Process plants need a pneumatic quarter-turn actuator for large butterfly valves, ball valves and dampers. Air opens the valve. When air or control power is lost, the valve must close by itself, clockwise seen from above, however long it has stood open, and stay closed. Fitters work on the unit in place, so opening it for service must not be dangerous.

The product is mid-priced: buyers compare quotes, but a valve that fails to close costs far more than its actuator. The maker builds valve actuators, 2,000 a year of this size. Dies must pay back at that number, and its pressure die castings are sound only up to 7 mm of wall.

The interfaces are fixed:
- Valve: ISO 5211 F14, with four M16 bolts on a 140 mm circle, a 100 mm spigot and a 36 mm square stem, fitted parallel or diagonally.
- Position indicator or switch box: VDI/VDE 3845, with 130 x 30 mm holes and a shaft 30 mm high.
- Solenoid valve: NAMUR face, with two 1/4 NPT ports.

| Target | Value |
|---|---|
| Size class: gross torque from air at 6 bar | 1,200 N m |
| Opening torque at the closed end, 6 bar | 950 N m |
| Valve torque, either way, anywhere in the swing | 300 N m, with a quarter in hand |
| Swing | 90 degrees, each end adjustable by 5 either way |
| Supply | 6 bar nominal, 8 bar maximum |
| Temperature | -20 to +80 C |
| Length | at most 580 mm |
| Width | at most 280 mm |
| Height above the valve face, with shaft | at most 310 mm |
| Mass | at most 50 kg |

**Design reasoning**

**What the closing stroke costs the opening stroke**

The valve must close after any time without supply. A reserve air tank can leak down, so I store the energy in springs. The air then has to beat them. The valve needs 300 N m with a quarter in hand, so the springs must give 375 N m where they are weakest, at the closed end. There the air must also leave 950 N m for opening. That makes 1,325 N m gross at 6 bar, which also covers the 1,200 N m class. I assume 90 % efficiency for the torque at the valve, and no losses for the loads on the parts.

**Two pistons round one pinion**

A scotch yoke gives more torque at the ends of its swing. With one 205 mm piston it needs 126 mm of stroke for the same work, and needs it three times in line: yoke, cylinder and spring can. With 93 mm of compressed spring that makes 471 mm, leaving 109 mm for the piston, walls and guides. It also loads its shaft from one side.

A rack and pinion with one piston fares no better. On a 40 mm pitch radius the piston would be 290 mm across, and the 30 mm shaft on top uses up the height limit before there are any walls. On an 80 mm radius a 205 mm piston would have only 22.5 mm of bore left for its rack.

So I use two opposed pistons in one bore, with racks on opposite sides of the pinion. The tooth forces on the pinion balance, and air between the pistons drives both.

Module 5 with 16 teeth gives the 40 mm radius, and a quarter turn is exactly four teeth, or 62.8 mm of stroke. The thrust needed is 1,325 / (2 x 0.04 x 0.9) = 18.4 kN. A 200 mm bore gives 18.85 kN at 6 bar, but at rest the springs already push back with 5.8 kN. That leaves (18.85 - 5.8) x 0.08 x 0.9 = 940 N m for opening, 1 % short before any extra friction. So the bore is 205 mm, which gives 19.8 kN. A 160 mm bore would need a 61 mm radius and 33 mm more stroke at each end, which takes the length to 586 mm.

**Springs that fit beside the stroke**

Six cartridges stand in a ring between each piston and its end cap. At rest they are compressed by 63.5 mm. One spring per cartridge doesn't work. In 7 mm wire at the rate I need it goes solid at 115 mm, and only 93 mm is left at 95 degrees. In 6.5 mm wire it reaches about 1,040 MPa.

I nest two instead: 6 mm wire, 55 mm across, and 4.25 mm wire, 39.5 mm across, wound with opposite hands so that the coils can't interlock. They work up to about 880 MPa at 90 degrees, and are shot peened and preset. Together they give 15.3 N/mm, so each piston feels 5.8 kN at rest and 11.6 kN at full travel.

A steel tie holds each pair between two plastic cups. When a cap is unbolted with the actuator closed, the cartridges follow it for 8 mm and then the ties hold them. If the valve has jammed open, the ties catch only after up to 74 mm. Cap bolts 50 mm long would let go after 25 mm, and the springs would throw the cap. So the bolts are 120 mm long, and still have about 20 mm of thread engaged when the ties catch. An M12 thread that deep can't be tapped soundly, so each bolt runs through a 24 mm steel thread insert into a plain 12.5 mm hole.

**Castings, extrusion and steel**

The body has one section along its whole length, so I extrude it in 6063-T6 with the bore, flats and air passages in the profile, then bore and hone it. The barrel wall is 7 mm: 0.8 MPa x 102.5 / 7 = 11.7 MPa. An iron body would weigh about 32 kg against an estimated 12, and would break the mass limit.

Caps and pistons are A356. The 22 mm bolt lugs and the rack's tooth roots are far beyond 7 mm, so pressure die casting is out. Gravity dies suit these sections. Ribs stiffen the cap's floor and the piston's head, and also separate the cartridges.

Aluminium racks need stout teeth, hence the 25 degree pressure angle and 120 mm of height. With the valve seized and 8 bar applied, each rack carries 20.9 kN. If one tooth takes it all at its tip, the root sees 20,900 x 11.25 / (116 x 13.5² / 6) = 67 MPa.

The pinion is 42CrMo4 with hardened teeth. Their tips are topped to 89 mm, so that the pinion passes up through its 90 mm lower seat and the bore needs no split housing.

**Stops and side loads**

Screws in the caps could limit only the outward travel, and would add length. I put a forged steel cam on the pinion above the teeth. Its two faces meet two M16 screws in the side wall, away from the ports, so both ends are set from one side. A screw goes 3.5 mm out or 2.4 mm in for 5 degrees.

At 8 bar and full travel the stop torque is (26.4 - 11.6) x 80 = 1,184 N m, which is 33 kN at a 36 mm lever. The upper bearing takes 28.4 kN of it. On 50 x 15 mm that is 38 MPa, too much for a plastic ring, so I buy a steel-backed composite bush. The lower bearing takes about 4.5 kN and can be acetal. With a screw set 5 degrees in, its edge meets the cam at a 26 mm lever, and these loads rise by nearly half. The 47 kN then runs 4.6 mm off the screw's axis at the wall and bends it to 47,000 x 4.6 / 244 = 890 MPa, against 450 MPa yield for A2-70. It needs a domed tip and a stronger screw, which aren't in the model yet.

Each rack is off-centre, so its piston tries to tilt. An acetal band round the head and an acetal pad behind the rack hold it straight. The pad's worst case is a seized valve with the air vented at full travel: (5.5 x 167 + 11.9 x 40) / 144.5 = 9.7 kN.

**Air paths**

A separate block carries the NAMUR ports, because the barrel leaves only a narrow flat. The left port leads straight into the centre chamber. The right one rises to a lengthwise passage that lets both spring chambers breathe. The mirrored passage on the other side is plugged. Seals are NBR O-rings, and bearings and teeth are greased for life. There are no cables, and no hoses inside; the solenoid valve bolts directly to the block.

**Building it and opening it again**

1. Wind in the eight thread inserts, then press in the passage plugs and the upper bush.
2. Hold the cam and the inner thrust washer in the bore and push the pinion up through them. Add the upper O-ring, outer washers and circlip.
3. Turn the pinion to 135 degrees and push both pistons in together. The racks catch opposite teeth at the same moment and turn the pinion home. Both rims then lie 72 mm deep, which proves the timing.
4. Insert the tied cartridges, then draw the caps down crosswise. Grease the cap bolts, as stainless steel can seize in the stainless inserts.
5. Fit the stop screws and port block, set both ends and test for leaks.

For service the actuator must be vented, and should stand closed, with the shaft's slot square across the body. The caps come off first: their bolts are let out in turn, a little at a time, until the ties hold the springs. That takes 8 mm, or up to 74 mm if the valve has jammed open.

**Check against the brief**

- Size class: met by calculation, 19.8 x 0.08 x 0.9 = 1,426 N m.
- Opening torque: not yet shown. (19.8 - 5.8) x 0.08 x 0.9 = 1,008 N m against 950, or 986 with the closed end set 5 degrees in, but the 90 % is assumed. The true value is to be tested, as friction and stiff springs could use up the 4 % in hand; the bore must then grow.
- Valve torque with a quarter in hand: to be tested. The weakest place is the closed end set 5 degrees further, where the springs give 5.5 x 0.08 x 0.9 = 396 N m against 375. Spring tolerance, friction and the force that springs lose when held open for long at 80 C could use up that margin. That loss must be worked out, and made up with stronger springs and a larger bore. The air's weakest is 569 N m, at 95 degrees.
- Swing and setting: met in travel, 90 degrees and 5 either way, but the stop screws are too weak when set fully in. Closing is clockwise from above, as the right piston's rack lies on the port side.
- Supply: to be tested at 8 bar. The barrel wall sees only 11.7 MPa, but the piston's ribbed head is the most stressed casting, at an estimated 112 MPa against 210 MPa yield when stalled.
- Temperature: materials chosen for -20 to +80 C; sealing at both ends to be tested.
- Length: met, 520 mm.
- Width: met, 247.5 mm with a stop screw fully out.
- Height: met, 280 mm.
- Mass: estimated at 42 kg, to be weighed.
- Interfaces: met, F14 with a double-square socket for either stem position, VDI/VDE 3845 and NAMUR.
- Safe opening for service: met by calculation, with the actuator vented. Even if the valve jams open, the ties catch after at most 74 mm. Less the flange, the washer and the insert's depth below the face, the cap bolts hold for 120 - 22 - 2.5 - 1 = 94.5 mm. They must be let out in turn, as a bolt that is taken right out no longer holds the cap. Each cap needs a warning that says so, still missing from the model.
- Cost: not costed, nor is the dies' payback at 2,000 a year; both need quotes.

Three more weak spots remain. The stop screws seal on their threads, with an O-ring and dry sealant; if they leak after resetting, they need sealing nuts. The upper O-ring's lead-in cuts into the lower flank of the circlip groove; the circlip bears on the upper flank, which is whole and at 8 bar sees only 3,500 / 228 = 15 MPa. The springs run highly stressed, so their life depends on the peening, presetting and coating. Their fatigue from 440 to 880 MPa must be calculated before release.

design.py (build123d, millimetres) builds the pieces and their assembly, and ends with product, the parts list, where each made piece names the folder of its shop programs. Its other words: bodies: what moves as one, the first standing still; joins: how the copies of a body hold; joints: a tree, each at 0 in the pose drawn; after: joints that move first; flexible: thin and springy; stops: copies that meet at the end of a range; couples: gears, screws, belts and cables; springs: their two ends; order: each copy with the way it comes from, and how far; show: about six seconds of the product at work; stands: false if it is held, hung or bolted down; mounted: what a wall, door or bench holds; part_of: the larger machine; yearly: how many are made in a year; spec: the ratings, loads, sizes and flows of such a product; drives: what moves each axis; tolerances: datums, sizes and fits that matter, by piece. Part 1 of 2:

FILE: design.py
"""Single-acting rack-and-pinion quarter-turn actuator, size 1200, with an ISO 5211 F14 valve face."""
from functools import cache
from math import acos, cos, hypot, pi, radians, sin, sqrt, tan

from build123d import *


# ---- Body: x along the bore, z up from the valve face
BODY_L, BODY_H, AXIS_Z = 360, 250, 125.5
BARREL_R = 109.5
BORE_D, BORE_LEAD = 205, 2  # honed, with a 30 degree lead-in
TOP_HALF, SIDE_HALF, FOOT_HALF = 40, 94, 77  # half widths of the top flat, the side flats and the foot
SHOULDER_Z, SHOULDER_R = 229.5, 170  # where the shoulder meets the side flat, and its curve
SHOULDER_EDGE_R, PROFILE_R = 4, 2
PASSAGE_Y, PASSAGE_Z, PASSAGE_D = 58, 221.5, 7  # two lengthwise air passages, the spare one plugged
BOLT_CIRCLE, BOLT_ANGLES = 236, (40.5, 148)  # cap bolts, in degrees from the top
BOLT_D, BOLT_L, BOLT_HOLE_D, BOLT_HOLE = 12, 120, 12.5, 98  # long enough to hold the cap until the spring ties catch, even at full travel
INSERT_D, INSERT_L, INSERT_SINK = 14.3, 24, 1  # wire thread inserts at the mouths of the bolts' plain holes
LOWER_SEAT_D, UPPER_SEAT_D, SEAT_LEAD = 90, 55, 1  # pinion seats
LEDGE_D, MOUTH_LEAD = 51, 0.5  # a ledge parts the upper bush from the O-ring over it
SPOT_D, SPOT_Z = 82, 228.5  # spot face under the top wall
PITCH = {5: 0.8, 6: 1, 12: 1.75, 13.7: 1.411, 16: 2}  # threads by major diameter; 13.7 is 1/4-18 NPT

# ---- Valve face, ISO 5211 F14
VALVE_CIRCLE, VALVE_BOLT_D, VALVE_THREAD, VALVE_DRILL = 140, 16, 25, 28.2
CENTRING_D, CENTRING_DEPTH = 100, 4.5  # H8, for a spigot up to 4 high
SOCKET_AF, SOCKET_R, SOCKET_DEPTH = 36.1, 2, 40  # double square, 36 H11 after plating
SOCKET_PILOT_D, SOCKET_PILOT_DEPTH = 37, 46
SOCKET_MOUTH_D, SOCKET_LEAD = 51, 4  # the countersink opens beyond the star's corners

# ---- Accessory face, VDI/VDE 3845
TOP_HOLES, M5_THREAD, M5_DRILL = (130, 30), 8, 10.5
SHAFT_D, SHAFT_RISE, SHAFT_AF, FLAT_H, SHAFT_CHAMFER = 50, 30, 36, 21, 1
SLOT_W, SLOT_DEPTH = 4, 4
CENTRE_TAP_D, CENTRE_THREAD, CENTRE_DRILL = 6, 12, 15

# ---- Port block with the solenoid face, NAMUR (VDI/VDE 3845)
BLOCK_L, BLOCK_H, BLOCK_T, BLOCK_Z = 72, 48, 16, 198.5
BLOCK_BEVEL = (4.5, 8)  # clears the barrel
PORT_SPACING, PORT_D, PORT_TAPER, PORT_DRILL_D, PORT_SINK_D = 24, 13.7, 1 / 16, 11.1, 14.5  # 1/4-18 NPT to ASME B1.20.1, right through
NAMUR_RISE = 16
BLOCK_SCREW_X, BLOCK_SCREW_RISE, BLOCK_SCREW_L = 28, 10, 20
BLOCK_CLEAR_D, BLOCK_SINK_D, BLOCK_SINK = 5.5, 10, 5.5
BLOCK_SCREW_THREAD, BLOCK_SCREW_DRILL = 11, 13
BLOCK_RING, BLOCK_RECESS_D, BLOCK_RECESS = (16, 2), 20, 1.5  # O-ring bore and cord, and its recess
DRIVE_HOLE_D, VENT_HOLE_D, VENT_ANGLE, VENT_SPOT_D, VENT_SPOT = 8, 6, 32.5, 8, 3  # port 2 runs straight in, port 4 rises to its passage
VENT_L = (SIDE_HALF - PASSAGE_Y) / cos(radians(VENT_ANGLE))

# ---- Gearing: coarse, stout teeth, as the racks are of aluminium
MODULE, TEETH, PRESSURE_ANGLE = 5, 16, 25
PINION_BACKLASH, RACK_BACKLASH, RACK_FILLET_R = 0.25, 0.15, 1.5
PITCH_R = MODULE * TEETH / 2
TIP_R, ROOT_R = PITCH_R + 0.9 * MODULE, PITCH_R - 1.25 * MODULE  # the tips are topped to pass through the lower seat
TOOTH_PITCH = pi * MODULE
SWING, SETTING = 90, 5  # each end of the swing can be set by so many degrees either way
TRAVEL_PER_DEGREE = radians(PITCH_R)
STROKE, OVERTRAVEL = SWING * TRAVEL_PER_DEGREE, SETTING * TRAVEL_PER_DEGREE

# ---- Pinion, by height over the valve face
LAND_PLAY, BUSH_PLAY = 1, 0.3  # on the diameter: metal lands and acetal rings against their bore
FOOT_Z, LOWER_JOURNAL_TOP = CENTRING_DEPTH + 0.5, 26
JOURNAL_D = SHAFT_D - 0.06  # the upper journal, 50 f7 after plating
NECK_D, NECK_R = 66, 4
TEETH_Z, TEETH_CHAMFER = (65.5, 185.5), 1
LOWER_BUSH_Z, LOWER_BUSH_W, BUSH_T, GROOVE_PLAY = 7.5, 8, 1.5, 0.3
SPLIT_ANGLE = 5  # the gap of a split ring stays open at 80 C
UPPER_BUSH_Z, UPPER_BUSH_L, UPPER_BUSH_JOINT = 229, 15, 0.5
LOWER_RING, LOWER_RING_Z, RING_GLAND, RING_GROOVE_W = (84, 3.5), 20, 2.85, 4.7
UPPER_RING, UPPER_RING_ROOM = (49, 3), 4  # in the seat's mouth, under the outer thrust washer
UPPER_RING_Z = BODY_H - UPPER_RING_ROOM / 2
# Lead-ins for that ring, each deeper than its squeeze of 0.47: on the journal's end, inside the washers, and in the seat's mouth
JOURNAL_LEAD, JOURNAL_LEAD_ANGLE, JOURNAL_LEAD_R = 1.8, 20, 2
RING_LEAD, RING_LEAD_ANGLE = 1, 30
CAM_SEAT, CAM_SEAT_D, CAM_SEAT_PLAY, CAM_SEAT_FOOT_R = (54, 52), 64, 0.16, 0.5  # oblong, so that the cam can't go on a quarter turn out
THRUST_D, THRUST_BORE, THRUST_T, BACKING_T, BACKING_BORE, END_PLAY = 66, 50.5, 2, 1.5, 50.4, 0.5
CLIP_GROOVE_D, CLIP_GROOVE_W = 47, 2.15  # DIN 471, 50 x 2
CLIP_T, CLIP_LUG, CLIP_B, CLIP_HOLE, CLIP_WIDE, CLIP_GAP = 2, 6.9, 5.1, 2.5, 5, 6.3
CLIP_Z = BODY_H + THRUST_T + BACKING_T
SHAFT_TOP = BODY_H + SHAFT_RISE

# ---- Stop screws and cam
STOP_X, STOP_Z, STOP_D, STOP_L, STOP_HEAD_Y = 36, 206, 16, 90, 124
STOP_RING, STOP_RECESS_D, STOP_RECESS = (15, 2.5), 21.5, 2  # the ring lies in the thread, whose roots are coated with dry sealant
STOP_FACE = STOP_HEAD_Y - STOP_L  # from the pinion's axis to the screws' tips
CAM_Z, CAM_HUB_R, CAM_LOBE_R, CAM_LOBE_H = 191, 40, 54, 20
CAM_H = SPOT_Z - END_PLAY - THRUST_T - CAM_Z
CAM_DRAFT, CAM_FACE_STOCK, CAM_FACE_FROM, CAM_FACE_R = 5, 2, 26, 6
CAM_HOLE_R = 9
STOP_THREAD = 28  # from the recess to where the hole breaks into the bore
TIP_CHAMFER = 0.6  # of every screw
# how far a screw goes out, or in, for the whole setting
STOP_OUT = sqrt(CAM_LOBE_R**2 - STOP_FACE**2) * sin(radians(SETTING)) - STOP_FACE * (1 - cos(radians(SETTING)))
STOP_IN = STOP_FACE - (STOP_FACE - (STOP_X - STOP_D / 2 + TIP_CHAMFER) * sin(radians(SETTING))) / cos(radians(SETTING))

# ---- Piston: z outward from its face, the rack on the -x side
PISTON_X, HEAD_L, WEB_T, HEAD_D = 82, 26, 6, BORE_D - LAND_PLAY
PISTON_RING, PISTON_GROOVE_D, PISTON_GROOVE_Z, PISTON_GROOVE_W = (194, 6), 194.2, 3.5, 7.5  # squeezed by a tenth, so that it slides lightly
BAND_Z, BAND_W, BAND_T = 15, 8, 1.6
HUB_T, BOSS_RISE = 8, 16  # the hub stands out as a chucking boss
RACK_L, RACK_HALF, RACK_DRAFT, RACK_BACK_R = 153, 60, 0.75, 98.5
RACK_GAPS, RACK_GAPS_OUT = 7, 2  # tooth gaps in all, the last one open to the tip, and those outward of the pinion at rest
RACK_ROOT_L, RACK_ROOT_R, TOOTH_STOCK = 48, 1.2, 2  # the gaps are cast so much shallower than they are cut
RACK_FLOOR_X, RACK_ROOT_FLOOR_X = 55, 44
BAY_Z, BAY_L = (-125.5, -75, -24.5), 47  # cored bays in the rack's back
BAY_Y, BAY_W, BAY_R, BAY_DRAFT = 37, 33, 5, 1.5
GUSSET_Y, GUSSET_T, GUSSET_H, GUSSET_TOE = (18.5, 54), 8, 42, 28
PAD_L, PAD_W, PAD_LIP_T, PAD_LIP_H, PAD_PLAY = 54, 2 * BAY_Y - BAY_W, 2, 5, 1  # the pad lies on the ribs round the middle bay
PAD_SEAT_R, PAD_SEAT_L, PAD_SEAT_STOCK = 99.5, 55, 1.5  # a raised land, turned true to the rim
RACK_GAP_Z = [(RACK_GAPS_OUT - 0.5 - k) * TOOTH_PITCH - PISTON_X for k in range(RACK_GAPS)]

# ---- End cap: z outward from the joint face
CAP_L, CAP_END_R, CAP_EDGE_R, CUP_LEAN = 80, 96.5, 4, 1.5
FLANGE_T, FLANGE_DRAFT, FLANGE_EDGE_R, FLANGE_BLEND_R, FLANGE_LIFT = 22, 1, 2, 3, 1
SCALLOP_R, SCALLOP_EDGE_R, BOLT_CLEAR_D = 17.5, 3, 13.5
CAP_MOUTH_R, CAP_DECK_R, CAP_FLOOR_R = 101, 99, 92.5  # the wall thickens from the floor to the lugs that feed it
CAP_POCKET_DEPTH, CAP_FLOOR_T, CAP_HUB_T, SCALLOP_WALL = 30, 6.5, 5, 5
PILOT_D, PILOT_L, PILOT_IN_R, PILOT_T = 204.8, 4, 96, 5  # six ribs that enter the bore
SEAL_R, SEAL_LOOP_R, SEAL_BLEND_R = 105.8, 7.5, 6.5  # the seal's centre line
SEAL_CORD, SEAL_GROOVE_W, SEAL_GROOVE = 3, 3.8, 2.3
AIR_RECESS, LIGHTENING, LIGHTENING_WALL = 14, 16, 4

# ---- Spring cartridges: z outward from the piston's pocket floor
CARTRIDGES, SPRING_CIRCLE = 6, 122
POCKET_R, POCKET_DRAFT, POCKET_FLOOR_R, CORNER_BLEND_R, RIDGE_R = 28, 1.5, 2, 3, 4
POCKET_IN_R, POCKET_OUT_R = SPRING_CIRCLE / 2 - POCKET_R, SPRING_CIRCLE / 2 + POCKET_R
RIB_T = SPRING_CIRCLE * sin(pi / CARTRIDGES) - 2 * POCKET_R  # the ribs are of even thickness, so that they freeze before the rim that feeds them
CAST_R = 1.5
SPRING_D = 55
CUP_WALL, CUP_FLOOR = 3, 3.5
CUP_STEP_R, CUP_STEP = 21.2, 2.5  # centres the outer spring, and carries the inner one
CUP_NOSE_R, CUP_DRAFT = 15.1, 0.5  # guides the inner spring within 1.1, so that it can't bow across the 1.75 to the outer one
CUP_CORE_R, CUP_CORE_DRAFT = 12.6, 1
GUIDE_CUP_L, SEAT_CUP_L = 83, 12
TIE_D, TIE_L, TIE_HEAD_D, TIE_HEAD_H = 10, 82, 18, 3
TIE_NECK_D, TIE_NECK_L = 8, CUP_FLOOR + 0.2  # longer than the seat cup's floor is thick: riveting loads only the washer and the neck's shoulder
TENON_D, RIVET_D, RIVET_H = 6, 10, 2
TIE_WASHER = (6.4, 18, 1.6)  # ISO 7093
SPRING_SEAT_X = PISTON_X + WEB_T
SPRING_ROOM = BODY_L / 2 + CAP_L - CAP_FLOOR_T - SPRING_SEAT_X
# Outside diameter, wire, active coils, free length and height of the seat. The outer one is wound right-handed, the inner one left-handed.
# Both work between 440 and 880 MPa, and are shot peened, preset and epoxy coated.
OUTER_SPRING, INNER_SPRING = (SPRING_D, 6, 11, 223, CUP_WALL), (39.5, 4.25, 15, 218, CUP_WALL + CUP_STEP)

# ---- Passage plug
PLUG_D, PLUG_L, PLUG_HEAD_D, PLUG_HEAD_H = 8.2, 10, 10, 2

# ---- Standard fasteners: across flats and height; bore, outside and thickness
HEX_HEAD = {12: (18, 7.5), 16: (24, 10)}
NUT_H = 14.8
WASHER = {12: (13, 24, 2.5), 16: (17, 30, 3)}

UP = (Align.CENTER, Align.CENTER, Align.MIN)
BORE_R = BORE_D / 2
PASSAGES = [(s * PASSAGE_Y, PASSAGE_Z - AXIS_Z) for s in (1, -1)]
BOLTS = [(s * BOLT_CIRCLE / 2 * sin(radians(a)), BOLT_CIRCLE / 2 * cos(radians(a))) for a in BOLT_ANGLES for s in (1, -1)]
SPRINGS = [(SPRING_CIRCLE / 2 * cos(2 * pi * k / CARTRIDGES), SPRING_CIRCLE / 2 * sin(2 * pi * k / CARTRIDGES)) for k in range(CARTRIDGES)]
VALVE_HOLES = [(VALVE_CIRCLE / 2 * cos(radians(a)), VALVE_CIRCLE / 2 * sin(radians(a))) for a in (45, 135, 225, 315)]
ACCESSORY_HOLES = [(i * TOP_HOLES[0] / 2, j * TOP_HOLES[1] / 2) for i, j in ((-1, -1), (1, -1), (1, 1), (-1, 1))]
PORTS = [(s * PORT_SPACING / 2, 0) for s in (-1, 1)]
NAMUR_HOLES = [(-PORT_SPACING / 2, NAMUR_RISE), (0, NAMUR_RISE), (0, -NAMUR_RISE), (PORT_SPACING / 2, -NAMUR_RISE)]
BLOCK_SCREWS = [(s * BLOCK_SCREW_X, BLOCK_SCREW_RISE) for s in (-1, 1)]


def slope(angle):
    return tan(radians(angle))


def end_plane(side, x):
    """Across the bore at x on the right (1) or left (-1) side: its z points outward and its y up."""
    return Plane((side * x, 0, AXIS_Z), x_dir=(0, side, 0), z_dir=(side, 0, 0))


PORT_SIDE = Plane((0, -SIDE_HALF, 0), x_dir=(1, 0, 0), z_dir=(0, -1, 0))
STOP_SIDE = Plane((0, SIDE_HALF, 0), x_dir=(-1, 0, 0), z_dir=(0, 1, 0))
VALVE_FACE = Plane((0, 0, 0), x_dir=(1, 0, 0), z_dir=(0, 0, -1))


def half_section(points, radii=None):
    """A half section (r, z) to revolve about z; radii rounds the corners with those numbers."""
    with BuildSketch() as section:
        Polygon(*points, align=None)
        for k, radius in (radii or {}).items():
            fillet(section.vertices().sort_by_distance((*points[k], 0))[0], radius)
    return Plane.XZ * section.sketch


def drilled(d, depth, flat=False):
    """The room of a drilled hole, from z = 0 down."""
    point = 0 if flat else d / 2 / slope(59)
    with BuildPart() as hole:
        revolve(half_section([(0, 0), (d / 2, 0), (d / 2, -depth), (0, -depth - point)]), Axis.Z)
    return hole.part


def tapped(d, thread, depth, flat=False):
    """The room of a blind tapped hole, from z = 0 down."""
    with BuildPart() as hole:
        add(drilled(tap_drill(d), depth, flat))
        add(drilled(d, thread, flat=True))
    return hole.part


def tap_drill(d):
    return round(d - PITCH[d] - 0.01, 1)


def drafted(outline, height, angle, edge_r=0):
    """A flat outline raised from z = 0, its walls leaning in by angle and its top edge rounded."""
    with BuildPart() as block:
        extrude(outline, amount=height, dir=(0, 0, 1))
        draft([face for face in block.faces() if abs(face.normal_at().Z) < 0.1], Plane.XY, angle)
        if edge_r:
            fillet(block.faces().sort_by(Axis.Z)[-1].edges(), edge_r)
    return block.part


def rounded_rectangle(width, length, radius):
    with BuildSketch() as outline:
        RectangleRounded(width, length, radius)
    return outline.sketch


def cored(r, depth):
    """The room of a round cast pocket, from its floor at z = 0 up."""
    with BuildPart() as pocket:
        revolve(half_section([(0, 0), (r, 0), (r + depth * slope(POCKET_DRAFT), depth), (0, depth)], {1: CAST_R}), Axis.Z)
    return pocket.part


def pocket_outline(rim_r, ease, ridge):
    """One spring pocket about the y axis, between the hub, the rim and two ribs; ease sets hub and ribs back for their draft."""
    half = 180 / CARTRIDGES
    apex = (RIB_T / 2 - ease) / sin(radians(half))
    with BuildSketch() as outline:
        Circle(rim_r)
        Polygon((0, apex), (BORE_R * slope(half), apex + BORE_R), (-BORE_R * slope(half), apex + BORE_R), align=None, mode=Mode.INTERSECT)
        Circle(POCKET_IN_R - ease, mode=Mode.SUBTRACT)
        if ridge:
            with Locations((0, rim_r - ridge + RIDGE_R)):
                Circle(RIDGE_R, mode=Mode.SUBTRACT)
        fillet(outline.vertices(), CORNER_BLEND_R)
    return outline.sketch


def spring_pockets(depth, floor_r, mouth_r):
    """The room of the six spring pockets, from their floor at z = 0 up. Two ribs and the rim, or a ridge on it, centre each cartridge."""
    ridge = floor_r - POCKET_OUT_R
    with BuildPart() as pocket:
        loft([pocket_outline(floor_r, 0, ridge), Pos(0, 0, depth) * pocket_outline(mouth_r, depth * slope(POCKET_DRAFT), ridge)], ruled=True)
        fillet(pocket.faces().sort_by(Axis.Z)[0].edges(), POCKET_FLOOR_R)
    with BuildPart() as room:
        with PolarLocations(0, CARTRIDGES, -90):
            add(pocket.part)
    return room.part


# ---------------------------------------------------------------- body and port block
def housing_outline(lift=0):
    """Top, shoulders, side flats and foot, about the bore's axis; the barrel covers the waist between them."""
    top, shoulder, foot = BODY_H - AXIS_Z, SHOULDER_Z - AXIS_Z, lift - AXIS_Z
    with BuildSketch() as outline:
        with BuildLine():
            Line((0, top), (TOP_HALF, top))
            RadiusArc((TOP_HALF, top), (SIDE_HALF, shoulder), SHOULDER_R)
            Polyline((SIDE_HALF, shoulder), (SIDE_HALF, 0), (FOOT_HALF, -BORE_R / 2), (FOOT_HALF, foot), (0, foot))
            mirror(about=Plane.YZ)
        make_face()
        fillet([v for v in outline.vertices() if abs(v.Y - shoulder) < 0.01], SHOULDER_EDGE_R)
        fillet([v for v in outline.vertices() if abs(v.Y - foot) < 0.01 and abs(v.X) > 1], PROFILE_R + lift)
    return outline.sketch


def body_profile():
    """The outside of the extrusion."""
    with BuildSketch() as profile:
        add(housing_outline())
        Circle(BARREL_R)
        fillet([v for v in profile.vertices() if abs(hypot(v.X, v.Y) - BARREL_R) < 0.01 and abs(v.Y) > 1], PROFILE_R)
    return profile.sketch


def make_body():
    with BuildPart() as body:
        with BuildSketch(end_plane(1, 0)):
            add(body_profile())
            Circle(BORE_R, mode=Mode.SUBTRACT)
            with Locations(*PASSAGES):
                Circle(PASSAGE_D / 2, mode=Mode.SUBTRACT)
        extrude(amount=BODY_L / 2, both=True)
        # both ends: lead-in for the piston's O-ring, cap bolts, seat of the plug's head
        for side in (1, -1):
            with Locations(end_plane(side, BODY_L / 2)):
                with Locations((0, 0, -BORE_LEAD)):
                    Cone(BORE_R, BORE_R + BORE_LEAD * slope(30), BORE_LEAD, align=UP, mode=Mode.SUBTRACT)
                with Locations(*BOLTS):
                    add(drilled(BOLT_HOLE_D, BOLT_HOLE), mode=Mode.SUBTRACT)
                    add(drilled(INSERT_D, INSERT_SINK + INSERT_L, flat=True), mode=Mode.SUBTRACT)
                with Locations((side * PASSAGE_Y, PASSAGE_Z - AXIS_Z)):
                    add(drilled(PLUG_HEAD_D, PLUG_HEAD_H, flat=True), mode=Mode.SUBTRACT)
        # centring recess, both pinion seats and the spot face between them
        recess, lower, upper = CENTRING_D / 2, LOWER_SEAT_D / 2, UPPER_SEAT_D / 2
        under_ledge, over_ledge = UPPER_BUSH_Z + UPPER_BUSH_L, BODY_H - UPPER_RING_ROOM
        revolve(half_section([
            (0, 0), (recess + MOUTH_LEAD, 0), (recess, MOUTH_LEAD), (recess, CENTRING_DEPTH), (lower + SEAT_LEAD, CENTRING_DEPTH),
            (lower, CENTRING_DEPTH + SEAT_LEAD), (lower, AXIS_Z), (SPOT_D / 2, AXIS_Z), (SPOT_D / 2, SPOT_Z),
            (upper + SEAT_LEAD, SPOT_Z), (upper, SPOT_Z + SEAT_LEAD), (upper, under_ledge), (LEDGE_D / 2, under_ledge), (LEDGE_D / 2, over_ledge),
            (upper, over_ledge), (upper, BODY_H - RING_LEAD), (upper + RING_LEAD * slope(RING_LEAD_ANGLE), BODY_H), (0, BODY_H)]),
            Axis.Z, mode=Mode.SUBTRACT)
        with Locations(VALVE_FACE), Locations(*VALVE_HOLES):
            add(tapped(VALVE_BOLT_D, VALVE_THREAD, VALVE_DRILL), mode=Mode.SUBTRACT)
        with Locations((0, 0, BODY_H)), Locations(*ACCESSORY_HOLES):
            add(tapped(5, M5_THREAD, M5_DRILL), mode=Mode.SUBTRACT)
        with Locations(STOP_SIDE), Locations((-STOP_X, STOP_Z), (STOP_X, STOP_Z)):
            add(drilled(STOP_D, SIDE_HALF - STOP_FACE), mode=Mode.SUBTRACT)
            add(drilled(STOP_RECESS_D, STOP_RECESS, flat=True), mode=Mode.SUBTRACT)
        with Locations(PORT_SIDE):
            with Locations((0, BLOCK_Z)), Locations(*BLOCK_SCREWS):
                add(tapped(5, BLOCK_SCREW_THREAD, BLOCK_SCREW_DRILL), mode=Mode.SUBTRACT)
            with Locations((PORTS[0][0], BLOCK_Z)):  # port 2, into the centre chamber
                add(drilled(DRIVE_HOLE_D, SIDE_HALF / 2), mode=Mode.SUBTRACT)
        with Locations(Pos(PORTS[1][0], -PASSAGE_Y, PASSAGE_Z) * Rot(90 + VENT_ANGLE, 0, 0) * Pos(0, 0, VENT_L + VENT_HOLE_D)):  # port 4, into the passage
            add(drilled(VENT_HOLE_D, VENT_L + VENT_HOLE_D), mode=Mode.SUBTRACT)
            add(drilled(VENT_SPOT_D, VENT_SPOT + VENT_HOLE_D, flat=True), mode=Mode.SUBTRACT)
    return body.part


def block_section():
    """The port block's bar, as (y, z) points: its back lies at z = 0."""
    return [(BLOCK_BEVEL[1] - BLOCK_H / 2, 0), (BLOCK_H / 2, 0), (BLOCK_H / 2, BLOCK_T), (-BLOCK_H / 2, BLOCK_T), (-BLOCK_H / 2, BLOCK_BEVEL[0])]


def pipe_port():
    """The room of a countersunk 1/4-18 NPT port, at the major diameter of its taper, from z = 0 down through the block."""
    sink = (PORT_SINK_D - PORT_D) / 2
    with BuildPart() as port:
        revolve(half_section([(0, 0), (PORT_SINK_D / 2, 0), (PORT_D / 2, -sink),
                              ((PORT_D - (BLOCK_T - sink) * PORT_TAPER) / 2, -BLOCK_T), (0, -BLOCK_T)]), Axis.Z)
    return port.part


def make_port_block():
    with BuildPart() as block:
        with BuildSketch(Plane.YZ):
            Polygon(*block_section(), align=None)
        extrude(amount=BLOCK_L / 2, both=True)
        with Locations((0, 0, BLOCK_T)):
            with Locations(*PORTS):
                add(pipe_port(), mode=Mode.SUBTRACT)
            with Locations(*NAMUR_HOLES):
                add(tapped(5, M5_THREAD, M5_DRILL - 1, flat=True), mode=Mode.SUBTRACT)
            with Locations(*BLOCK_SCREWS):
                CounterBoreHole(BLOCK_CLEAR_D / 2, BLOCK_SINK_D / 2, BLOCK_SINK)
        with Locations(*PORTS):
            Cylinder(BLOCK_RECESS_D / 2, BLOCK_RECESS, align=UP, mode=Mode.SUBTRACT)
    return block.part


def make_passage_plug():
    with BuildPart() as plug:
        revolve(half_section([
            (0, 0), (PLUG_HEAD_D / 2, 0), (PLUG_HEAD_D / 2, -PLUG_HEAD_H), (PLUG_D / 2, -PLUG_HEAD_H),
            (PLUG_D / 2, 2 - PLUG_L), (PASSAGE_D / 2 - 0.5, -PLUG_L), (0, -PLUG_L)]), Axis.Z)
    return plug.part


# ---------------------------------------------------------------- end cap
def seal_outline(grow=0):
    """The face inside the cap seal's centre line, or a line beside it; it loops round both air passages."""
    with BuildSketch() as line:
        Circle(SEAL_R + grow)
        for x, y in PASSAGES:
            SlotCenterPoint((0.9 * x, 0.9 * y), (x, y), 2 * (SEAL_LOOP_R + grow))
        fillet([v for v in line.vertices() if v.Y > 1 and abs(hypot(v.X, v.Y) - SEAL_R - grow) < 0.01], SEAL_BLEND_R - grow)
    return line.sketch


def cup_section(mouth_r, end_r, length, edge_r, stock):
    """Half section of the cup: nearly straight beside the flange, then curving in to its flat end."""
    waist = (mouth_r - FLANGE_T * slope(CUP_LEAN), FLANGE_T)
    with BuildSketch() as section:
        with BuildLine():
            Polyline((end_r, length), (0, length), (0, -stock), (mouth_r + stock * slope(CUP_LEAN), -stock), waist)
            TangentArc(waist, (end_r, length), tangent=(-slope(CUP_LEAN), 1))
        make_face()
        if edge_r:
            fillet(section.vertices().sort_by_distance((end_r, length, 0))[0], edge_r)
    return Plane.XZ * section.sketch


def cap_room():
    """All that the die's core forms inside the cup."""
    floor = CAP_L - CAP_FLOOR_T
    deck = floor - CAP_POCKET_DEPTH
    with BuildPart() as room:
        revolve(cup_section(CAP_MOUTH_R, CAP_DECK_R, deck, 0, 1), Axis.Z)
        with Locations(Plane((0, 0, floor), x_dir=(1, 0, 0), z_dir=(0, 0, -1))):
            add(spring_pockets(CAP_POCKET_DEPTH, CAP_FLOOR_R, CAP_DECK_R))
            add(cored(POCKET_IN_R - CAP_HUB_T, CAP_POCKET_DEPTH))
        # the wall swells behind each bolt's scallop
        with Locations((0, 0, FLANGE_T - SCALLOP_WALL)), Locations(*BOLTS):
            Cone(SCALLOP_R + SCALLOP_WALL, SCALLOP_R + SCALLOP_WALL + CAP_L * slope(1.5), CAP_L, align=UP, mode=Mode.SUBTRACT)
    return room.part


def pilot_rib(stock):
    """A rib up the cup's wall, which feeds a rib of the floor; its tip stands out of the mouth to enter the bore."""
    foot, rise = CAP_L - CAP_FLOOR_T - CAP_POCKET_DEPTH / 4, -PILOT_L
    lean = (foot - rise) * slope(1)
    with BuildPart() as rib:
        with BuildSketch(Plane.XZ):
            Polygon((PILOT_IN_R, rise), (PILOT_D / 2 + 0.3, rise), (PILOT_D / 2 + 0.6, -stock), (CAP_MOUTH_R + 1, -stock),
                    (CAP_MOUTH_R + 1, FLANGE_T), (CAP_DECK_R, foot), (PILOT_IN_R - lean, foot), align=None)
        extrude(amount=PILOT_T, both=True)
        with BuildSketch(Plane.YZ):
            Polygon((-PILOT_T / 2, rise), (PILOT_T / 2, rise), (PILOT_T / 2 + lean, foot), (-PILOT_T / 2 - lean, foot), align=None)
        extrude(amount=BARREL_R, mode=Mode.INTERSECT)
    return rib.part


@cache
def cap_casting(stock=0):
    """The cap as it leaves the die, with stock on its joint face; its lugs are solid, so that a riser can stand on each."""
    with BuildPart() as flange:
        with Locations((0, 0, -stock)):
            add(drafted(housing_outline(FLANGE_LIFT), FLANGE_T + stock, FLANGE_DRAFT, FLANGE_EDGE_R))
    with BuildPart() as cup:
        revolve(cup_section(BARREL_R, CAP_END_R, CAP_L, CAP_EDGE_R, stock), Axis.Z)
        with Locations((0, 0, FLANGE_T - 1)), Locations(*BOLTS):  # room for the washers and a socket wrench
            Cone(SCALLOP_R, SCALLOP_R + CAP_L * slope(1), CAP_L, align=UP, mode=Mode.SUBTRACT)
        fillet(cup.edges().filter_by(GeomType.BSPLINE), SCALLOP_EDGE_R)
    with BuildSketch() as hollows:  # the thick parts of the flange are cored out
        add(offset(housing_outline(FLANGE_LIFT), -LIGHTENING_WALL, mode=Mode.PRIVATE))
        Circle(BARREL_R, mode=Mode.SUBTRACT)
        upper, lower = PASSAGE_Y - SEAL_LOOP_R - 1.5 * LIGHTENING_WALL, BOLTS[2][0] - BOLT_CLEAR_D / 2 - LIGHTENING_WALL
        Polygon((-upper, AXIS_Z), (-upper, 0), (-lower, 0), (-lower, -AXIS_Z), (lower, -AXIS_Z), (lower, 0), (upper, 0), (upper, AXIS_Z),
                align=None, mode=Mode.INTERSECT)
        fillet([v for v in hollows.vertices() if abs(v.X) > 1], 3)
    with BuildPart() as cap:
        add(flange.part)
        add(cup.part)
        # the cup blends into the flange all along its root, through the scallops too
        shelves = cap.faces().filter_by(Plane.XY).filter_by_position(Axis.Z, FLANGE_T - 0.01, FLANGE_T + 0.01)
        fillet([e for e in shelves.edges() if hypot((e @ 0.5).X, (e @ 0.5).Y) < BARREL_R], FLANGE_BLEND_R)
        # a recess leads each air passage into the spring chamber
        for x, y in PASSAGES:
            with BuildSketch(mode=Mode.PRIVATE) as recess:
                SlotCenterPoint((0.94 * x, 0.94 * y), (x, y), PASSAGE_D)
            with Locations((0, 0, -1)):
                add(drafted(recess.sketch, AIR_RECESS + 1, POCKET_DRAFT, CAST_R), mode=Mode.SUBTRACT)
        add(cap_room(), mode=Mode.SUBTRACT)
        with Locations((0, 0, -1)):
            for hollow in hollows.faces():
                add(drafted(hollow, LIGHTENING + 1, POCKET_DRAFT, CAST_R), mode=Mode.SUBTRACT)
        with PolarLocations(0, CARTRIDGES, 180 / CARTRIDGES):
            add(pilot_rib(stock))
    return cap.part


def make_end_cap():
    with BuildSketch() as groove:
        add(seal_outline(SEAL_GROOVE_W / 2))
        add(seal_outline(-SEAL_GROOVE_W / 2), mode=Mode.SUBTRACT)
    with BuildPart() as cap:
        add(cap_casting())
        revolve(half_section([  # the pilot's diameter and lead-in
            (PILOT_D / 2, 0), (PILOT_D / 2, 0.5 - PILOT_L), (PILOT_D / 2 - 1.5, -PILOT_L - 1), (BARREL_R, -PILOT_L - 1), (BARREL_R, 0)]),
            Axis.Z, mode=Mode.SUBTRACT)
        extrude(groove.sketch, amount=SEAL_GROOVE, dir=(0, 0, 1), mode=Mode.SUBTRACT)
        with Locations(*BOLTS):
            Cylinder(BOLT_CLEAR_D / 2, FLANGE_T, align=UP, mode=Mode.SUBTRACT)
    return cap.part


def make_cap_seal():
    """A plain O-ring, drawn as it lies in its groove."""
    path = seal_outline().wire()
    with BuildPart() as seal:
        with BuildSketch(Plane(path @ 0, z_dir=path % 0)):
            Circle(SEAL_CORD / 2)
        sweep(path=path)
    return seal.part


# ---------------------------------------------------------------- piston
def rack_gaps(stock=0):
    """The rack's tooth gaps in the x-z plane, cut back to size or as cast; the last one runs out at the rack's tip."""
    half, lean, depth = TOOTH_PITCH / 4 + RACK_BACKLASH / 2, slope(PRESSURE_ANGLE), 1.25 * MODULE  # half a gap, on the pitch line
    root_x, mouth_x = stock - PITCH_R - depth, stock - PITCH_R + depth
    root, mouth = half - depth * lean, half + depth * lean
    with BuildSketch() as gaps:
        for z in RACK_GAP_Z:
            Polygon((mouth_x, z + mouth), (root_x, z + root), (root_x, z - root), (mouth_x, z - mouth), align=None)
        fillet([v for v in gaps.vertices() if abs(v.X - root_x) < 0.01], RACK_FILLET_R)
    return Plane.XZ * gaps.sketch


def rack_plan(beyond=0):
    """The rack's drafted sides, as (y, z) points."""
    tip = RACK_HALF - (RACK_L + beyond) * slope(RACK_DRAFT)
    return [(-RACK_HALF, 0), (-tip, -RACK_L - beyond), (tip, -RACK_L - beyond), (RACK_HALF, 0)]


def bay(floor_x):
    """The room of one cored bay, open toward -x."""
    with BuildPart() as room:
        with Locations(Plane.YZ.offset(-BORE_R)):
            add(drafted(rounded_rectangle(BAY_W, BAY_L, BAY_R), BORE_R - floor_x, BAY_DRAFT, 1.5))
    return room.part


@cache
def piston_casting():
    """The piston as it leaves the die, with stock on its rim, its teeth and the pad's seat."""
    tip_x, land_r, land_end = MODULE - PITCH_R, PAD_SEAT_R + PAD_SEAT_STOCK, PAD_SEAT_L - RACK_L
    with BuildPart() as rack:
        with BuildSketch(Plane.XZ):
            Polygon((-BORE_R, 1), (tip_x + 2, 1), (tip_x, -RACK_ROOT_L), (tip_x, -RACK_L), (-BORE_R, -RACK_L), align=None)
        extrude(amount=RACK_HALF + 1, both=True)
        extrude(rack_gaps(TOOTH_STOCK), amount=RACK_HALF + 1, both=True, mode=Mode.SUBTRACT)
        with BuildSketch(Plane.YZ):
            Polygon(*rack_plan(1), align=None)
        extrude(amount=BORE_R, both=True, mode=Mode.INTERSECT)
        revolve(half_section([(0, 2), (RACK_BACK_R, 2), (RACK_BACK_R, land_end + land_r - RACK_BACK_R), (land_r, land_end),
                              (land_r, -RACK_L - 1), (0, -RACK_L - 1)]), Axis.Z, mode=Mode.INTERSECT)
        for z in BAY_Z:
            with Locations(*[(0, y, z) for y in (-BAY_Y, 0, BAY_Y)]):
                add(bay(RACK_ROOT_FLOOR_X if z == BAY_Z[-1] else RACK_FLOOR_X), mode=Mode.SUBTRACT)
    with BuildPart() as gusset:
        foot = tip_x - 1
        with BuildSketch(Plane.XZ):
            Polygon((foot, 0), (foot, -GUSSET_H), (GUSSET_TOE, -3), (GUSSET_TOE + 1, 0), align=None)
        extrude(amount=GUSSET_T, both=True)
        with BuildSketch(Plane.YZ):
            Polygon((-GUSSET_T / 2, 0), (1.2 - GUSSET_T / 2, -GUSSET_H), (GUSSET_T / 2 - 1.2, -GUSSET_H), (GUSSET_T / 2, 0), align=None)
        extrude(amount=BORE_R, both=True, mode=Mode.INTERSECT)
    top, depth = HEAD_L + BOSS_RISE, HEAD_L - WEB_T
    hub_r = POCKET_IN_R - depth * slope(POCKET_DRAFT)
    with BuildPart() as piston:
        revolve(half_section([(0, 0), (HEAD_D / 2 + 1, 0), (HEAD_D / 2 + 1.7, HEAD_L), (hub_r, HEAD_L),
                              (hub_r - BOSS_RISE * slope(POCKET_DRAFT), top), (0, top)]), Axis.Z)
        with Locations((0, 0, WEB_T)):
            add(spring_pockets(depth, POCKET_OUT_R, POCKET_OUT_R + depth * slope(POCKET_DRAFT)), mode=Mode.SUBTRACT)
            add(cored(POCKET_IN_R - HUB_T, top - WEB_T), mode=Mode.SUBTRACT)
        add(rack.part)
        with Locations(*[(0, s * y) for y in GUSSET_Y for s in (1, -1)]):
            add(gusset.part)
        face = max(piston.faces().filter_by(Plane.XY).filter_by_position(Axis.Z, -0.01, 0.01), key=lambda f: f.area)
        fillet(face.inner_wires()[0].edges().filter_by(GeomType.LINE), RACK_ROOT_R)
    return piston.part


def band_floor_r(seat_d, thickness):
    return (seat_d - BUSH_PLAY) / 2 - thickness


def piston_rim():
    """The turned rim, as (r, z) points from the face outward."""
    r, ring_r, band_r = HEAD_D / 2, PISTON_GROOVE_D / 2, band_floor_r(BORE_D, BAND_T)
    ring_end, band_start, band_end = PISTON_GROOVE_Z + PISTON_GROOVE_W, BAND_Z - GROOVE_PLAY / 2, BAND_Z + BAND_W + GROOVE_PLAY / 2
    return [(r - 0.8, 0), (r, 0.8), (r, PISTON_GROOVE_Z), (ring_r, PISTON_GROOVE_Z), (ring_r, ring_end), (r, ring_end),
            (r, band_start), (band_r, band_start), (band_r, band_end), (r, band_end), (r, HEAD_L)]


def make_piston():
    with BuildPart() as piston:
        add(piston_casting())
        revolve(half_section([*piston_rim(), (BARREL_R, HEAD_L), (BARREL_R, 0)]), Axis.Z, mode=Mode.SUBTRACT)
        with Locations((0, 0, -RACK_L)):
            add(flat_ring(2 * PAD_SEAT_R, BORE_D, RACK_L / 2), mode=Mode.SUBTRACT)
        extrude(rack_gaps(), amount=RACK_HALF + 1, both=True, mode=Mode.SUBTRACT)
    return piston.part


def split_ring(seat_d, thickness, width):
    """A plain bearing strip, split so that it springs into its groove."""
    inner = band_floor_r(seat_d, thickness)
    with BuildPart() as ring:
        with BuildSketch():
            Circle(inner + thickness)
            Circle(inner, mode=Mode.SUBTRACT)
            with Locations((inner, 0)):
                Rectangle(4 * thickness, inner * radians(SPLIT_ANGLE), mode=Mode.SUBTRACT)
        extrude(amount=width)
    return ring.part


def make_guide_band():
    return split_ring(BORE_D, BAND_T, BAND_W)


def make_rack_pad():
    """A curved shoe for the rack's back; its lip stands in the first bay."""
    crown = (BORE_D - BUSH_PLAY) / 2
    lip_w, lip_l, lip_h, lip_root = BAY_W - PAD_PLAY, BAY_L - PAD_PLAY, PAD_LIP_H + 1, -PAD_SEAT_R - 1
    with BuildPart() as pad:
        with Locations(Plane.YZ.offset(lip_root)):
            add(drafted(rounded_rectangle(lip_w, lip_l, BAY_R), lip_h, BAY_DRAFT))
            with Locations(Pos(0, 0, lip_h) * Rot(180, 0, 0)):
                inside = rounded_rectangle(lip_w - 2 * PAD_LIP_T, lip_l - 2 * PAD_LIP_T, BAY_R - PAD_LIP_T)
                add(drafted(inside, lip_h, BAY_DRAFT), mode=Mode.SUBTRACT)
        with BuildSketch(Plane.XY):
            Circle(crown)
            Circle(PAD_SEAT_R, mode=Mode.SUBTRACT)
            Rectangle(BORE_R + 1, PAD_W, align=(Align.MAX, Align.CENTER), mode=Mode.INTERSECT)
        extrude(amount=PAD_L / 2, both=True)
    return pad.part


# ---------------------------------------------------------------- pinion, cam and their bearings
def tooth_gap():
    """One involute gap, about the x axis."""
    base_r = PITCH_R * cos(radians(PRESSURE_ANGLE))

    def involute(r):
        return tan(acos(base_r / r)) - acos(base_r / r)

    def flank(r):
        angle = (TOOTH_PITCH / 2 + PINION_BACKLASH) / 2 / PITCH_R - involute(PITCH_R) + involute(r)
        return r * cos(angle), r * sin(angle)

    points = [flank(base_r + (TIP_R + 1.5 - base_r) * k / 7) for k in range(8)]
    foot = (ROOT_R, points[0][1] * ROOT_R / base_r)
    with BuildSketch() as gap:
        with BuildLine():
            Polyline((ROOT_R, 0), foot, points[0])
            Spline(*points)
            Line(points[-1], (points[-1][0], 0))
            mirror(about=Plane.XZ)
        make_face()
        fillet([v for v in gap.vertices() if abs(v.X - ROOT_R) < 0.01 and abs(v.Y) > 0.1], MODULE / 2)
    return gap.sketch


def socket_outline():
    with BuildSketch() as star:
        RectangleRounded(SOCKET_AF, SOCKET_AF, SOCKET_R)
        RectangleRounded(SOCKET_AF, SOCKET_AF, SOCKET_R, rotation=45)
    return star.sketch


def pinion_grooves():
    """Each groove as (floor radius, lower side, width)."""
    return [(band_floor_r(LOWER_SEAT_D, BUSH_T), LOWER_BUSH_Z - GROOVE_PLAY / 2, LOWER_BUSH_W + GROOVE_PLAY),
            (LOWER_SEAT_D / 2 - RING_GLAND, LOWER_RING_Z - RING_GROOVE_W / 2, RING_GROOVE_W),
            (CLIP_GROOVE_D / 2, CLIP_Z, CLIP_GROOVE_W)]


def pinion_outline():
    """The turned outline without its grooves, as (r, z) points from the top down."""
    lower, upper, neck = (LOWER_SEAT_D - LAND_PLAY) / 2, JOURNAL_D / 2, NECK_D / 2
    seat, seat_top = CAM_SEAT_D / 2, CAM_Z + CAM_H - 0.7
    return [(upper - SHAFT_CHAMFER, SHAFT_TOP), (upper, SHAFT_TOP - SHAFT_CHAMFER), (upper, seat_top), (seat - 1, seat_top), (seat, seat_top - 1),
            (seat, CAM_Z), (neck, CAM_Z), (neck, TEETH_Z[1]), (TIP_R - TEETH_CHAMFER, TEETH_Z[1]), (TIP_R, TEETH_Z[1] - TEETH_CHAMFER),
            (TIP_R, TEETH_Z[0]), (neck, TEETH_Z[0]), (neck, LOWER_JOURNAL_TOP),
            (lower - 1, LOWER_JOURNAL_TOP), (lower, LOWER_JOURNAL_TOP - 1), (lower, FOOT_Z + 0.5), (lower - 0.5, FOOT_Z)]


def journal_lead(grow=0):
    """The upper O-ring's lead-in, as (r, z) points from the circlip's groove down to the journal, or to a radius larger by grow."""
    lean = slope(JOURNAL_LEAD_ANGLE)
    return [(JOURNAL_D / 2 - JOURNAL_LEAD * lean, CLIP_Z), (JOURNAL_D / 2 + grow, CLIP_Z - JOURNAL_LEAD - grow / lean)]


def make_pinion():
    with BuildPart() as pinion:
        revolve(half_section([(0, SHAFT_TOP), *pinion_outline(), (0, FOOT_Z)], {12: NECK_R, 13: NECK_R}), Axis.Z)
        for r, z, width in pinion_grooves():
            revolve(half_section([(r, z), (BORE_R, z), (BORE_R, z + width), (r, z + width)]), Axis.Z, mode=Mode.SUBTRACT)
        # the O-ring's lead-in takes the edge of the groove's lower flank; the circlip bears on the upper one
        revolve(half_section([*journal_lead(1), (SHAFT_D, CLIP_Z)]), Axis.Z, mode=Mode.SUBTRACT)
        fillet(pinion.edges().filter_by_position(Axis.Z, CLIP_Z - JOURNAL_LEAD - 0.01, CLIP_Z - JOURNAL_LEAD + 0.01), JOURNAL_LEAD_R)
        # a gap points at each rack at rest
        with BuildSketch(Plane.XY.offset(TEETH_Z[0] - NECK_R)):
            with PolarLocations(0, TEETH):
                add(tooth_gap())
        extrude(amount=TEETH_Z[1] - TEETH_Z[0] + NECK_R, mode=Mode.SUBTRACT)
        for across, width in zip((Plane.XZ, Plane.YZ), CAM_SEAT):  # the cam's seat
            with BuildSketch(across):
                with Locations(*[(s * (width - CAM_SEAT_PLAY + TIP_R) / 2, CAM_Z + CAM_H) for s in (1, -1)]):
                    RectangleRounded(TIP_R, 2 * CAM_H, CAM_SEAT_FOOT_R)
            extrude(amount=TIP_R, both=True, mode=Mode.SUBTRACT)
        with BuildSketch(Plane((0, 0, SHAFT_TOP), x_dir=(1, 0, 0), z_dir=(0, -1, 0))):  # spanner flats and the VDI/VDE 3845 slot
            flat = SHAFT_AF / 2
            Polygon((flat - SHAFT_CHAMFER, 0), (flat, -SHAFT_CHAMFER), (flat, -FLAT_H), (SHAFT_D, -FLAT_H), (SHAFT_D, 0), align=None)
            mirror(about=Plane.YZ)
            Rectangle(SLOT_W, 2 * SLOT_DEPTH)
        extrude(amount=SHAFT_D, both=True, mode=Mode.SUBTRACT)
        with Locations((0, 0, SHAFT_TOP)):
            add(tapped(CENTRE_TAP_D, CENTRE_THREAD, CENTRE_DRILL), mode=Mode.SUBTRACT)
        # ISO 5211 drive socket, over a deeper pilot hole that takes the broach's chips
        with Locations((0, 0, FOOT_Z)):
            Cylinder(SOCKET_PILOT_D / 2, SOCKET_PILOT_DEPTH, align=UP, mode=Mode.SUBTRACT)
            Cone(SOCKET_MOUTH_D / 2, SOCKET_PILOT_D / 2, SOCKET_LEAD, align=UP, mode=Mode.SUBTRACT)
        with BuildSketch(Plane.XY.offset(FOOT_Z)):
            add(socket_outline())
        extrude(amount=SOCKET_DEPTH, mode=Mode.SUBTRACT)
    return pinion.part


@cache
def cam_forging(stock=0):
    """The cam as forged, parted half way up its lobe, with stock on both ends."""
    parting, lean, edge = CAM_LOBE_H / 2, slope(CAM_DRAFT), STOP_FACE + CAM_FACE_STOCK
    below, top = (parting + stock) * lean, CAM_H + stock
    hub_top = (CAM_HUB_R - (top - parting) * lean, top)
    with BuildSketch() as sector:  # the lobe reaches from one stop face round to the other
        Polygon((-BORE_R, edge), (0, edge), (edge, 0), (edge, -BORE_R), (-BORE_R, -BORE_R), align=None)
    with BuildPart() as cam:
        with Locations((0, 0, parting)):
            add(drafted(sector.sketch, CAM_H, CAM_DRAFT))
            with Locations(Rot(180, 0, -90)):  # the sector is symmetric about its diagonal
                add(drafted(sector.sketch, CAM_H, CAM_DRAFT))
        revolve(half_section([(0, -stock), (CAM_LOBE_R - below, -stock), (CAM_LOBE_R, parting), (CAM_LOBE_R - parting * lean, CAM_LOBE_H),
                              (CAM_HUB_R - parting * lean, CAM_LOBE_H), hub_top, (0, top)], {3: 2, 4: 4}), Axis.Z, mode=Mode.INTERSECT)
        revolve(half_section([(0, -stock), (CAM_HUB_R - below, -stock), (CAM_HUB_R, parting), hub_top, (0, top)]), Axis.Z)
    return cam.part


def cam_face_cuts():
    """The cutter's centre lines along the two stop faces: for rest, then for full travel."""
    line = STOP_FACE + CAM_FACE_R
    return [((-CAM_LOBE_R, line), (-CAM_FACE_FROM, line)), ((line, -CAM_LOBE_R), (line, -CAM_FACE_FROM))]


def make_stop_cam():
    with BuildPart() as cam:
        add(cam_forging())
        with BuildSketch():
            for start, end in cam_face_cuts():
                SlotCenterPoint((Vector(start) + Vector(end)) / 2, end, 2 * CAM_FACE_R)
            RectangleRounded(*CAM_SEAT, CAM_HOLE_R)
        extrude(amount=CAM_H, mode=Mode.SUBTRACT)
        chamfer(cam.faces().sort_by(Axis.Z)[0].inner_wires()[0].edges(), 1)
    return cam.part


def make_lower_bush():
    return split_ring(LOWER_SEAT_D, BUSH_T, LOWER_BUSH_W)


def flat_ring(bore, outside, thickness):
    with BuildPart() as ring:
        with BuildSketch():
            Circle(outside / 2)
            Circle(bore / 2, mode=Mode.SUBTRACT)
        extrude(amount=thickness)
    return ring.part


def make_thrust_washer():
    return flat_ring(THRUST_BORE, THRUST_D, THRUST_T)


def make_backing_washer():
    return flat_ring(BACKING_BORE, THRUST_D, BACKING_T)


# ---------------------------------------------------------------- spring cartridge
def cup(length, hole_d):
    """A spring cup: a flange for the outer spring, a step for the inner one, and a hollow nose inside the coils."""
    step, hollow, floor = CUP_WALL + CUP_STEP, CUP_STEP_R - CUP_WALL, length - CUP_FLOOR
    nose_tip, core_tip = CUP_NOSE_R - (length - step) * slope(CUP_DRAFT), CUP_CORE_R - (floor - CUP_STEP) * slope(CUP_CORE_DRAFT)
    with BuildPart() as piece:
        revolve(half_section([
            (hollow, 0), (SPRING_D / 2, 0), (SPRING_D / 2, CUP_WALL), (CUP_STEP_R, CUP_WALL), (CUP_STEP_R - 0.2, step), (CUP_NOSE_R, step),
            (nose_tip, length), (hole_d / 2, length), (hole_d / 2, floor), (core_tip, floor), (CUP_CORE_R, CUP_STEP), (hollow - 0.2, CUP_STEP)],
            {1: CAST_R, 3: 0.5, 5: 0.8, 6: 3, 9: 1, 10: 1, 11: 1}), Axis.Z)
    return piece.part


def make_guide_cup():
    return cup(GUIDE_CUP_L, TIE_D + 0.5)


def make_seat_cup():
    return cup(SEAT_CUP_L, TIE_NECK_D + 0.2)


def tie_outline():
    """The tie above its tenon, as (r, z) points; z = 0 is the shoulder on the seat cup."""
    top = TIE_L + TIE_HEAD_H
    return [(TENON_D / 2, -TIE_NECK_L), (TIE_NECK_D / 2, -TIE_NECK_L), (TIE_NECK_D / 2, 0), (TIE_D / 2, 0), (TIE_D / 2, TIE_L - 0.2),
            (TIE_D / 2 + 0.2, TIE_L), (TIE_HEAD_D / 2, TIE_L), (TIE_HEAD_D / 2, top - 0.5), (TIE_HEAD_D / 2 - 0.5, top), (0, top)]


def make_spring_tie():
    under_washer = -TIE_NECK_L - TIE_WASHER[2]
    with BuildPart() as tie:
        revolve(half_section([(0, under_washer - RIVET_H), (RIVET_D / 2, under_washer - RIVET_H), (RIVET_D / 2, under_washer),
                              (TENON_D / 2, under_washer), *tie_outline()], {1: 1}), Axis.Z)
    return tie.part


def fitted_length(seat):
    return SPRING_ROOM - 2 * seat


def make_spring(outside, wire, coils, free, seat):
    """The room that its coils take as fitted."""
    return flat_ring(outside - 2 * wire, outside, fitted_length(seat))


# ---------------------------------------------------------------- standard parts
def o_ring(bore, cord):
    with BuildPart() as ring:
        Torus((bore + cord) / 2, cord / 2)
    return ring.part


def make_upper_bush():
    """A wrapped bush to ISO 3547; its joint lies at +y, away from the push of the stop screws."""
    with BuildPart() as bush:
        Cylinder(UPPER_SEAT_D / 2, UPPER_BUSH_L, align=UP)
        chamfer(bush.edges().filter_by(GeomType.CIRCLE), 1, slope(20), reference=bush.faces().filter_by(GeomType.CYLINDER)[0])
        Hole(SHAFT_D / 2)
        chamfer(bush.edges().filter_by(GeomType.CIRCLE).sort_by(SortBy.RADIUS)[:2], 0.3)
        Box(UPPER_BUSH_JOINT, UPPER_SEAT_D, UPPER_BUSH_L, align=(Align.CENTER, Align.MIN, Align.MIN), mode=Mode.SUBTRACT)
    return bush.part

def hexagon(af, height):
    """A hexagon with its corners chamfered at both ends."""
    corner = af / sqrt(3)
    drop = (corner - af / 2) * 0.8
    with BuildPart() as head:
        with BuildSketch():
            RegularPolygon(corner, 6, rotation=30)
        extrude(amount=height)
        revolve(half_section([(0, 0), (af / 2 - 0.1, 0), (corner + 0.1, drop), (corner + 0.1, height - drop), (af / 2 - 0.1, height), (0, height)]),
                Axis.Z, mode=Mode.INTERSECT)
    return head.part


def shank(d, length):
    with BuildPart() as pin:
        revolve(half_section([(0, 0), (d / 2, 0), (d / 2, TIP_CHAMFER - length), (d / 2 - TIP_CHAMFER, -length), (0, -length)]), Axis.Z)
    return pin.part


def hexagon_bolt(d, length):
    with BuildPart() as bolt:
        add(hexagon(*HEX_HEAD[d]))
        add(shank(d, length))
    return bolt.part


def make_lock_nut():
    with BuildPart() as nut:
        add(hexagon(HEX_HEAD[STOP_D][0], NUT_H))
        Hole(STOP_D / 2)
    return nut.part


def make_block_screw():
    """ISO 4762 M5."""
    with BuildPart() as screw:
        Cylinder(4.25, 5, align=UP)
        chamfer(screw.edges().sort_by(Axis.Z)[-1], 0.4)
        with BuildSketch(Plane.XY.offset(5)):
            RegularPolygon(2, 6, major_radius=False)
        extrude(amount=-2.75, mode=Mode.SUBTRACT)
        add(shank(5, BLOCK_SCREW_L))
    return screw.part


def make_circlip():
    inner, across = CLIP_GROOVE_D / 2, (CLIP_GAP + CLIP_WIDE) / 2
    with BuildPart() as ring:
        with BuildSketch() as flat:
            with Locations((0, 0.2 * CLIP_B)):
                Circle(inner + 0.8 * CLIP_B)  # off centre: the ring thins towards its lugs
            with Locations((-across, -0.6 * inner), (across, -0.6 * inner)):
                Rectangle(CLIP_WIDE, inner + CLIP_LUG, align=(Align.CENTER, Align.MAX))
            Circle(inner + CLIP_LUG, mode=Mode.INTERSECT)
            Circle(inner, mode=Mode.SUBTRACT)
            Rectangle(CLIP_GAP, inner + 2 * CLIP_LUG, align=(Align.CENTER, Align.MAX), mode=Mode.SUBTRACT)
            fillet(flat.vertices(), 0.15 * CLIP_B)
            down = sqrt((inner + CLIP_LUG - CLIP_HOLE) ** 2 - across**2)
            with Locations((-across, -down), (across, -down)):
                Circle(CLIP_HOLE / 2, mode=Mode.SUBTRACT)  # for the pliers
        extrude(amount=CLIP_T)
    return ring.part


if __name__ == "__main__":
    # right side first, then left
    ends = [end_plane(side, BODY_L / 2).location for side in (1, -1)]
    heads = [end_plane(side, PISTON_X).location for side in (1, -1)]
    cartridges = [head * Pos(x, y, WEB_T) for head in heads for x, y in SPRINGS]
    bolt_seats = [end * Pos(x, y, FLANGE_T) for end in ends for x, y in BOLTS]
    stop_seats = [STOP_SIDE.location * Pos(x, STOP_Z) for x in (STOP_X, -STOP_X)]  # for rest, then for full travel
    block_seat = PORT_SIDE.location * Pos(0, BLOCK_Z)

    end_cap, cap_seal, plug = make_end_cap(), make_cap_seal(), make_passage_plug()
    piston, band, pad, piston_ring = make_piston(), make_guide_band(), make_rack_pad(), o_ring(*PISTON_RING)
    seat_cup, guide_cup, tie, tie_washer = make_seat_cup(), make_guide_cup(), make_spring_tie(), flat_ring(*TIE_WASHER)
    outer_spring, inner_spring = make_spring(*OUTER_SPRING), make_spring(*INNER_SPRING)
    cap_bolt, cap_washer = hexagon_bolt(BOLT_D, BOLT_L), flat_ring(*WASHER[BOLT_D])
    cap_insert = flat_ring(BOLT_D, INSERT_D, INSERT_L)
    stop_screw, stop_washer, lock_nut, stop_ring = hexagon_bolt(STOP_D, STOP_L), flat_ring(*WASHER[STOP_D]), make_lock_nut(), o_ring(*STOP_RING)
    thrust_washer, block_screw, block_ring = make_thrust_washer(), make_block_screw(), o_ring(*BLOCK_RING)

    assembly = Compound(children=[
        Location() * make_body(),  # Body-1
        *[end * end_cap for end in ends],  # End cap
        *[end * Pos(0, 0, SEAL_GROOVE / 2) * cap_seal for end in ends],  # Cap seal
        *[seat * cap_washer for seat in bolt_seats],  # Cap washer
        *[seat * Pos(0, 0, WASHER[BOLT_D][2]) * cap_bolt for seat in bolt_seats],  # Cap bolt
        *[end * Pos(x, y, -INSERT_SINK - INSERT_L) * cap_insert for end in ends for x, y in BOLTS],  # Cap insert
        *[end * Pos(*passage) * plug for end, passage in zip(ends, PASSAGES)],  # Passage plug
        Location() * make_pinion(),  # Pinion-1
        Pos(0, 0, CAM_Z) * make_stop_cam(),  # Stop cam-1
        Pos(0, 0, LOWER_BUSH_Z) * make_lower_bush(),  # Lower bush-1
        Pos(0, 0, UPPER_BUSH_Z) * make_upper_bush(),  # Upper bush-1
        Pos(0, 0, LOWER_RING_Z) * o_ring(*LOWER_RING),  # Lower O-ring-1
        Pos(0, 0, UPPER_RING_Z) * o_ring(*UPPER_RING),  # Upper O-ring-1
        *[Pos(0, 0, z) * thrust_washer for z in (CAM_Z + CAM_H, BODY_H)],  # Thrust washer
        Pos(0, 0, BODY_H + THRUST_T) * make_backing_washer(),  # Backing washer-1
        Pos(0, 0, CLIP_Z) * Rot(0, 0, 135) * make_circlip(),  # Circlip-1
        *[head * piston for head in heads],  # Piston
        *[head * Pos(0, 0, PISTON_GROOVE_Z + PISTON_GROOVE_W / 2) * piston_ring for head in heads],  # Piston O-ring
        *[head * Pos(0, 0, BAND_Z) * Rot(0, 0, 90) * band for head in heads],  # Guide band
        *[head * Pos(0, 0, BAY_Z[0]) * pad for head in heads],  # Rack pad
        *[place * seat_cup for place in cartridges],  # Seat cup
        *[place * Pos(0, 0, CUP_WALL) * outer_spring for place in cartridges],  # Outer spring
        *[place * Pos(0, 0, CUP_WALL + CUP_STEP) * inner_spring for place in cartridges],  # Inner spring
        *[place * Pos(0, 0, SPRING_ROOM) * Rot(180, 0, 0) * guide_cup for place in cartridges],  # Guide cup
        *[place * Pos(0, 0, SEAT_CUP_L) * tie for place in cartridges],  # Spring tie
        *[place * Pos(0, 0, SEAT_CUP_L - TIE_NECK_L - TIE_WASHER[2]) * tie_washer for place in cartridges],  # Tie washer
        *[seat * Pos(0, 0, STOP_HEAD_Y - SIDE_HALF) * stop_screw for seat in stop_seats],  # Stop screw
        *[seat * Pos(0, 0, WASHER[STOP_D][2]) * lock_nut for seat in stop_seats],  # Lock nut
        *[seat * stop_washer for seat in stop_seats],  # Stop washer
        *[seat * Pos(0, 0, -STOP_RECESS / 2) * stop_ring for seat in stop_seats],  # Stop O-ring
        block_seat * make_port_block(),  # Port block-1
        *[block_seat * Pos(x, 0, BLOCK_RECESS / 2) * block_ring for x, _ in PORTS],  # Block O-ring
        *[block_seat * Pos(x, y, BLOCK_T - BLOCK_SINK) * block_screw for x, y in BLOCK_SCREWS],  # Block screw
    ])


def copies(name, first, last=None):
    return [f"{name}-{k}" for k in range(first, (last or first) + 1)]


def made(folder, material, finish, **more):
    return {"folder": folder, "material": material, "finish": finish, **more}
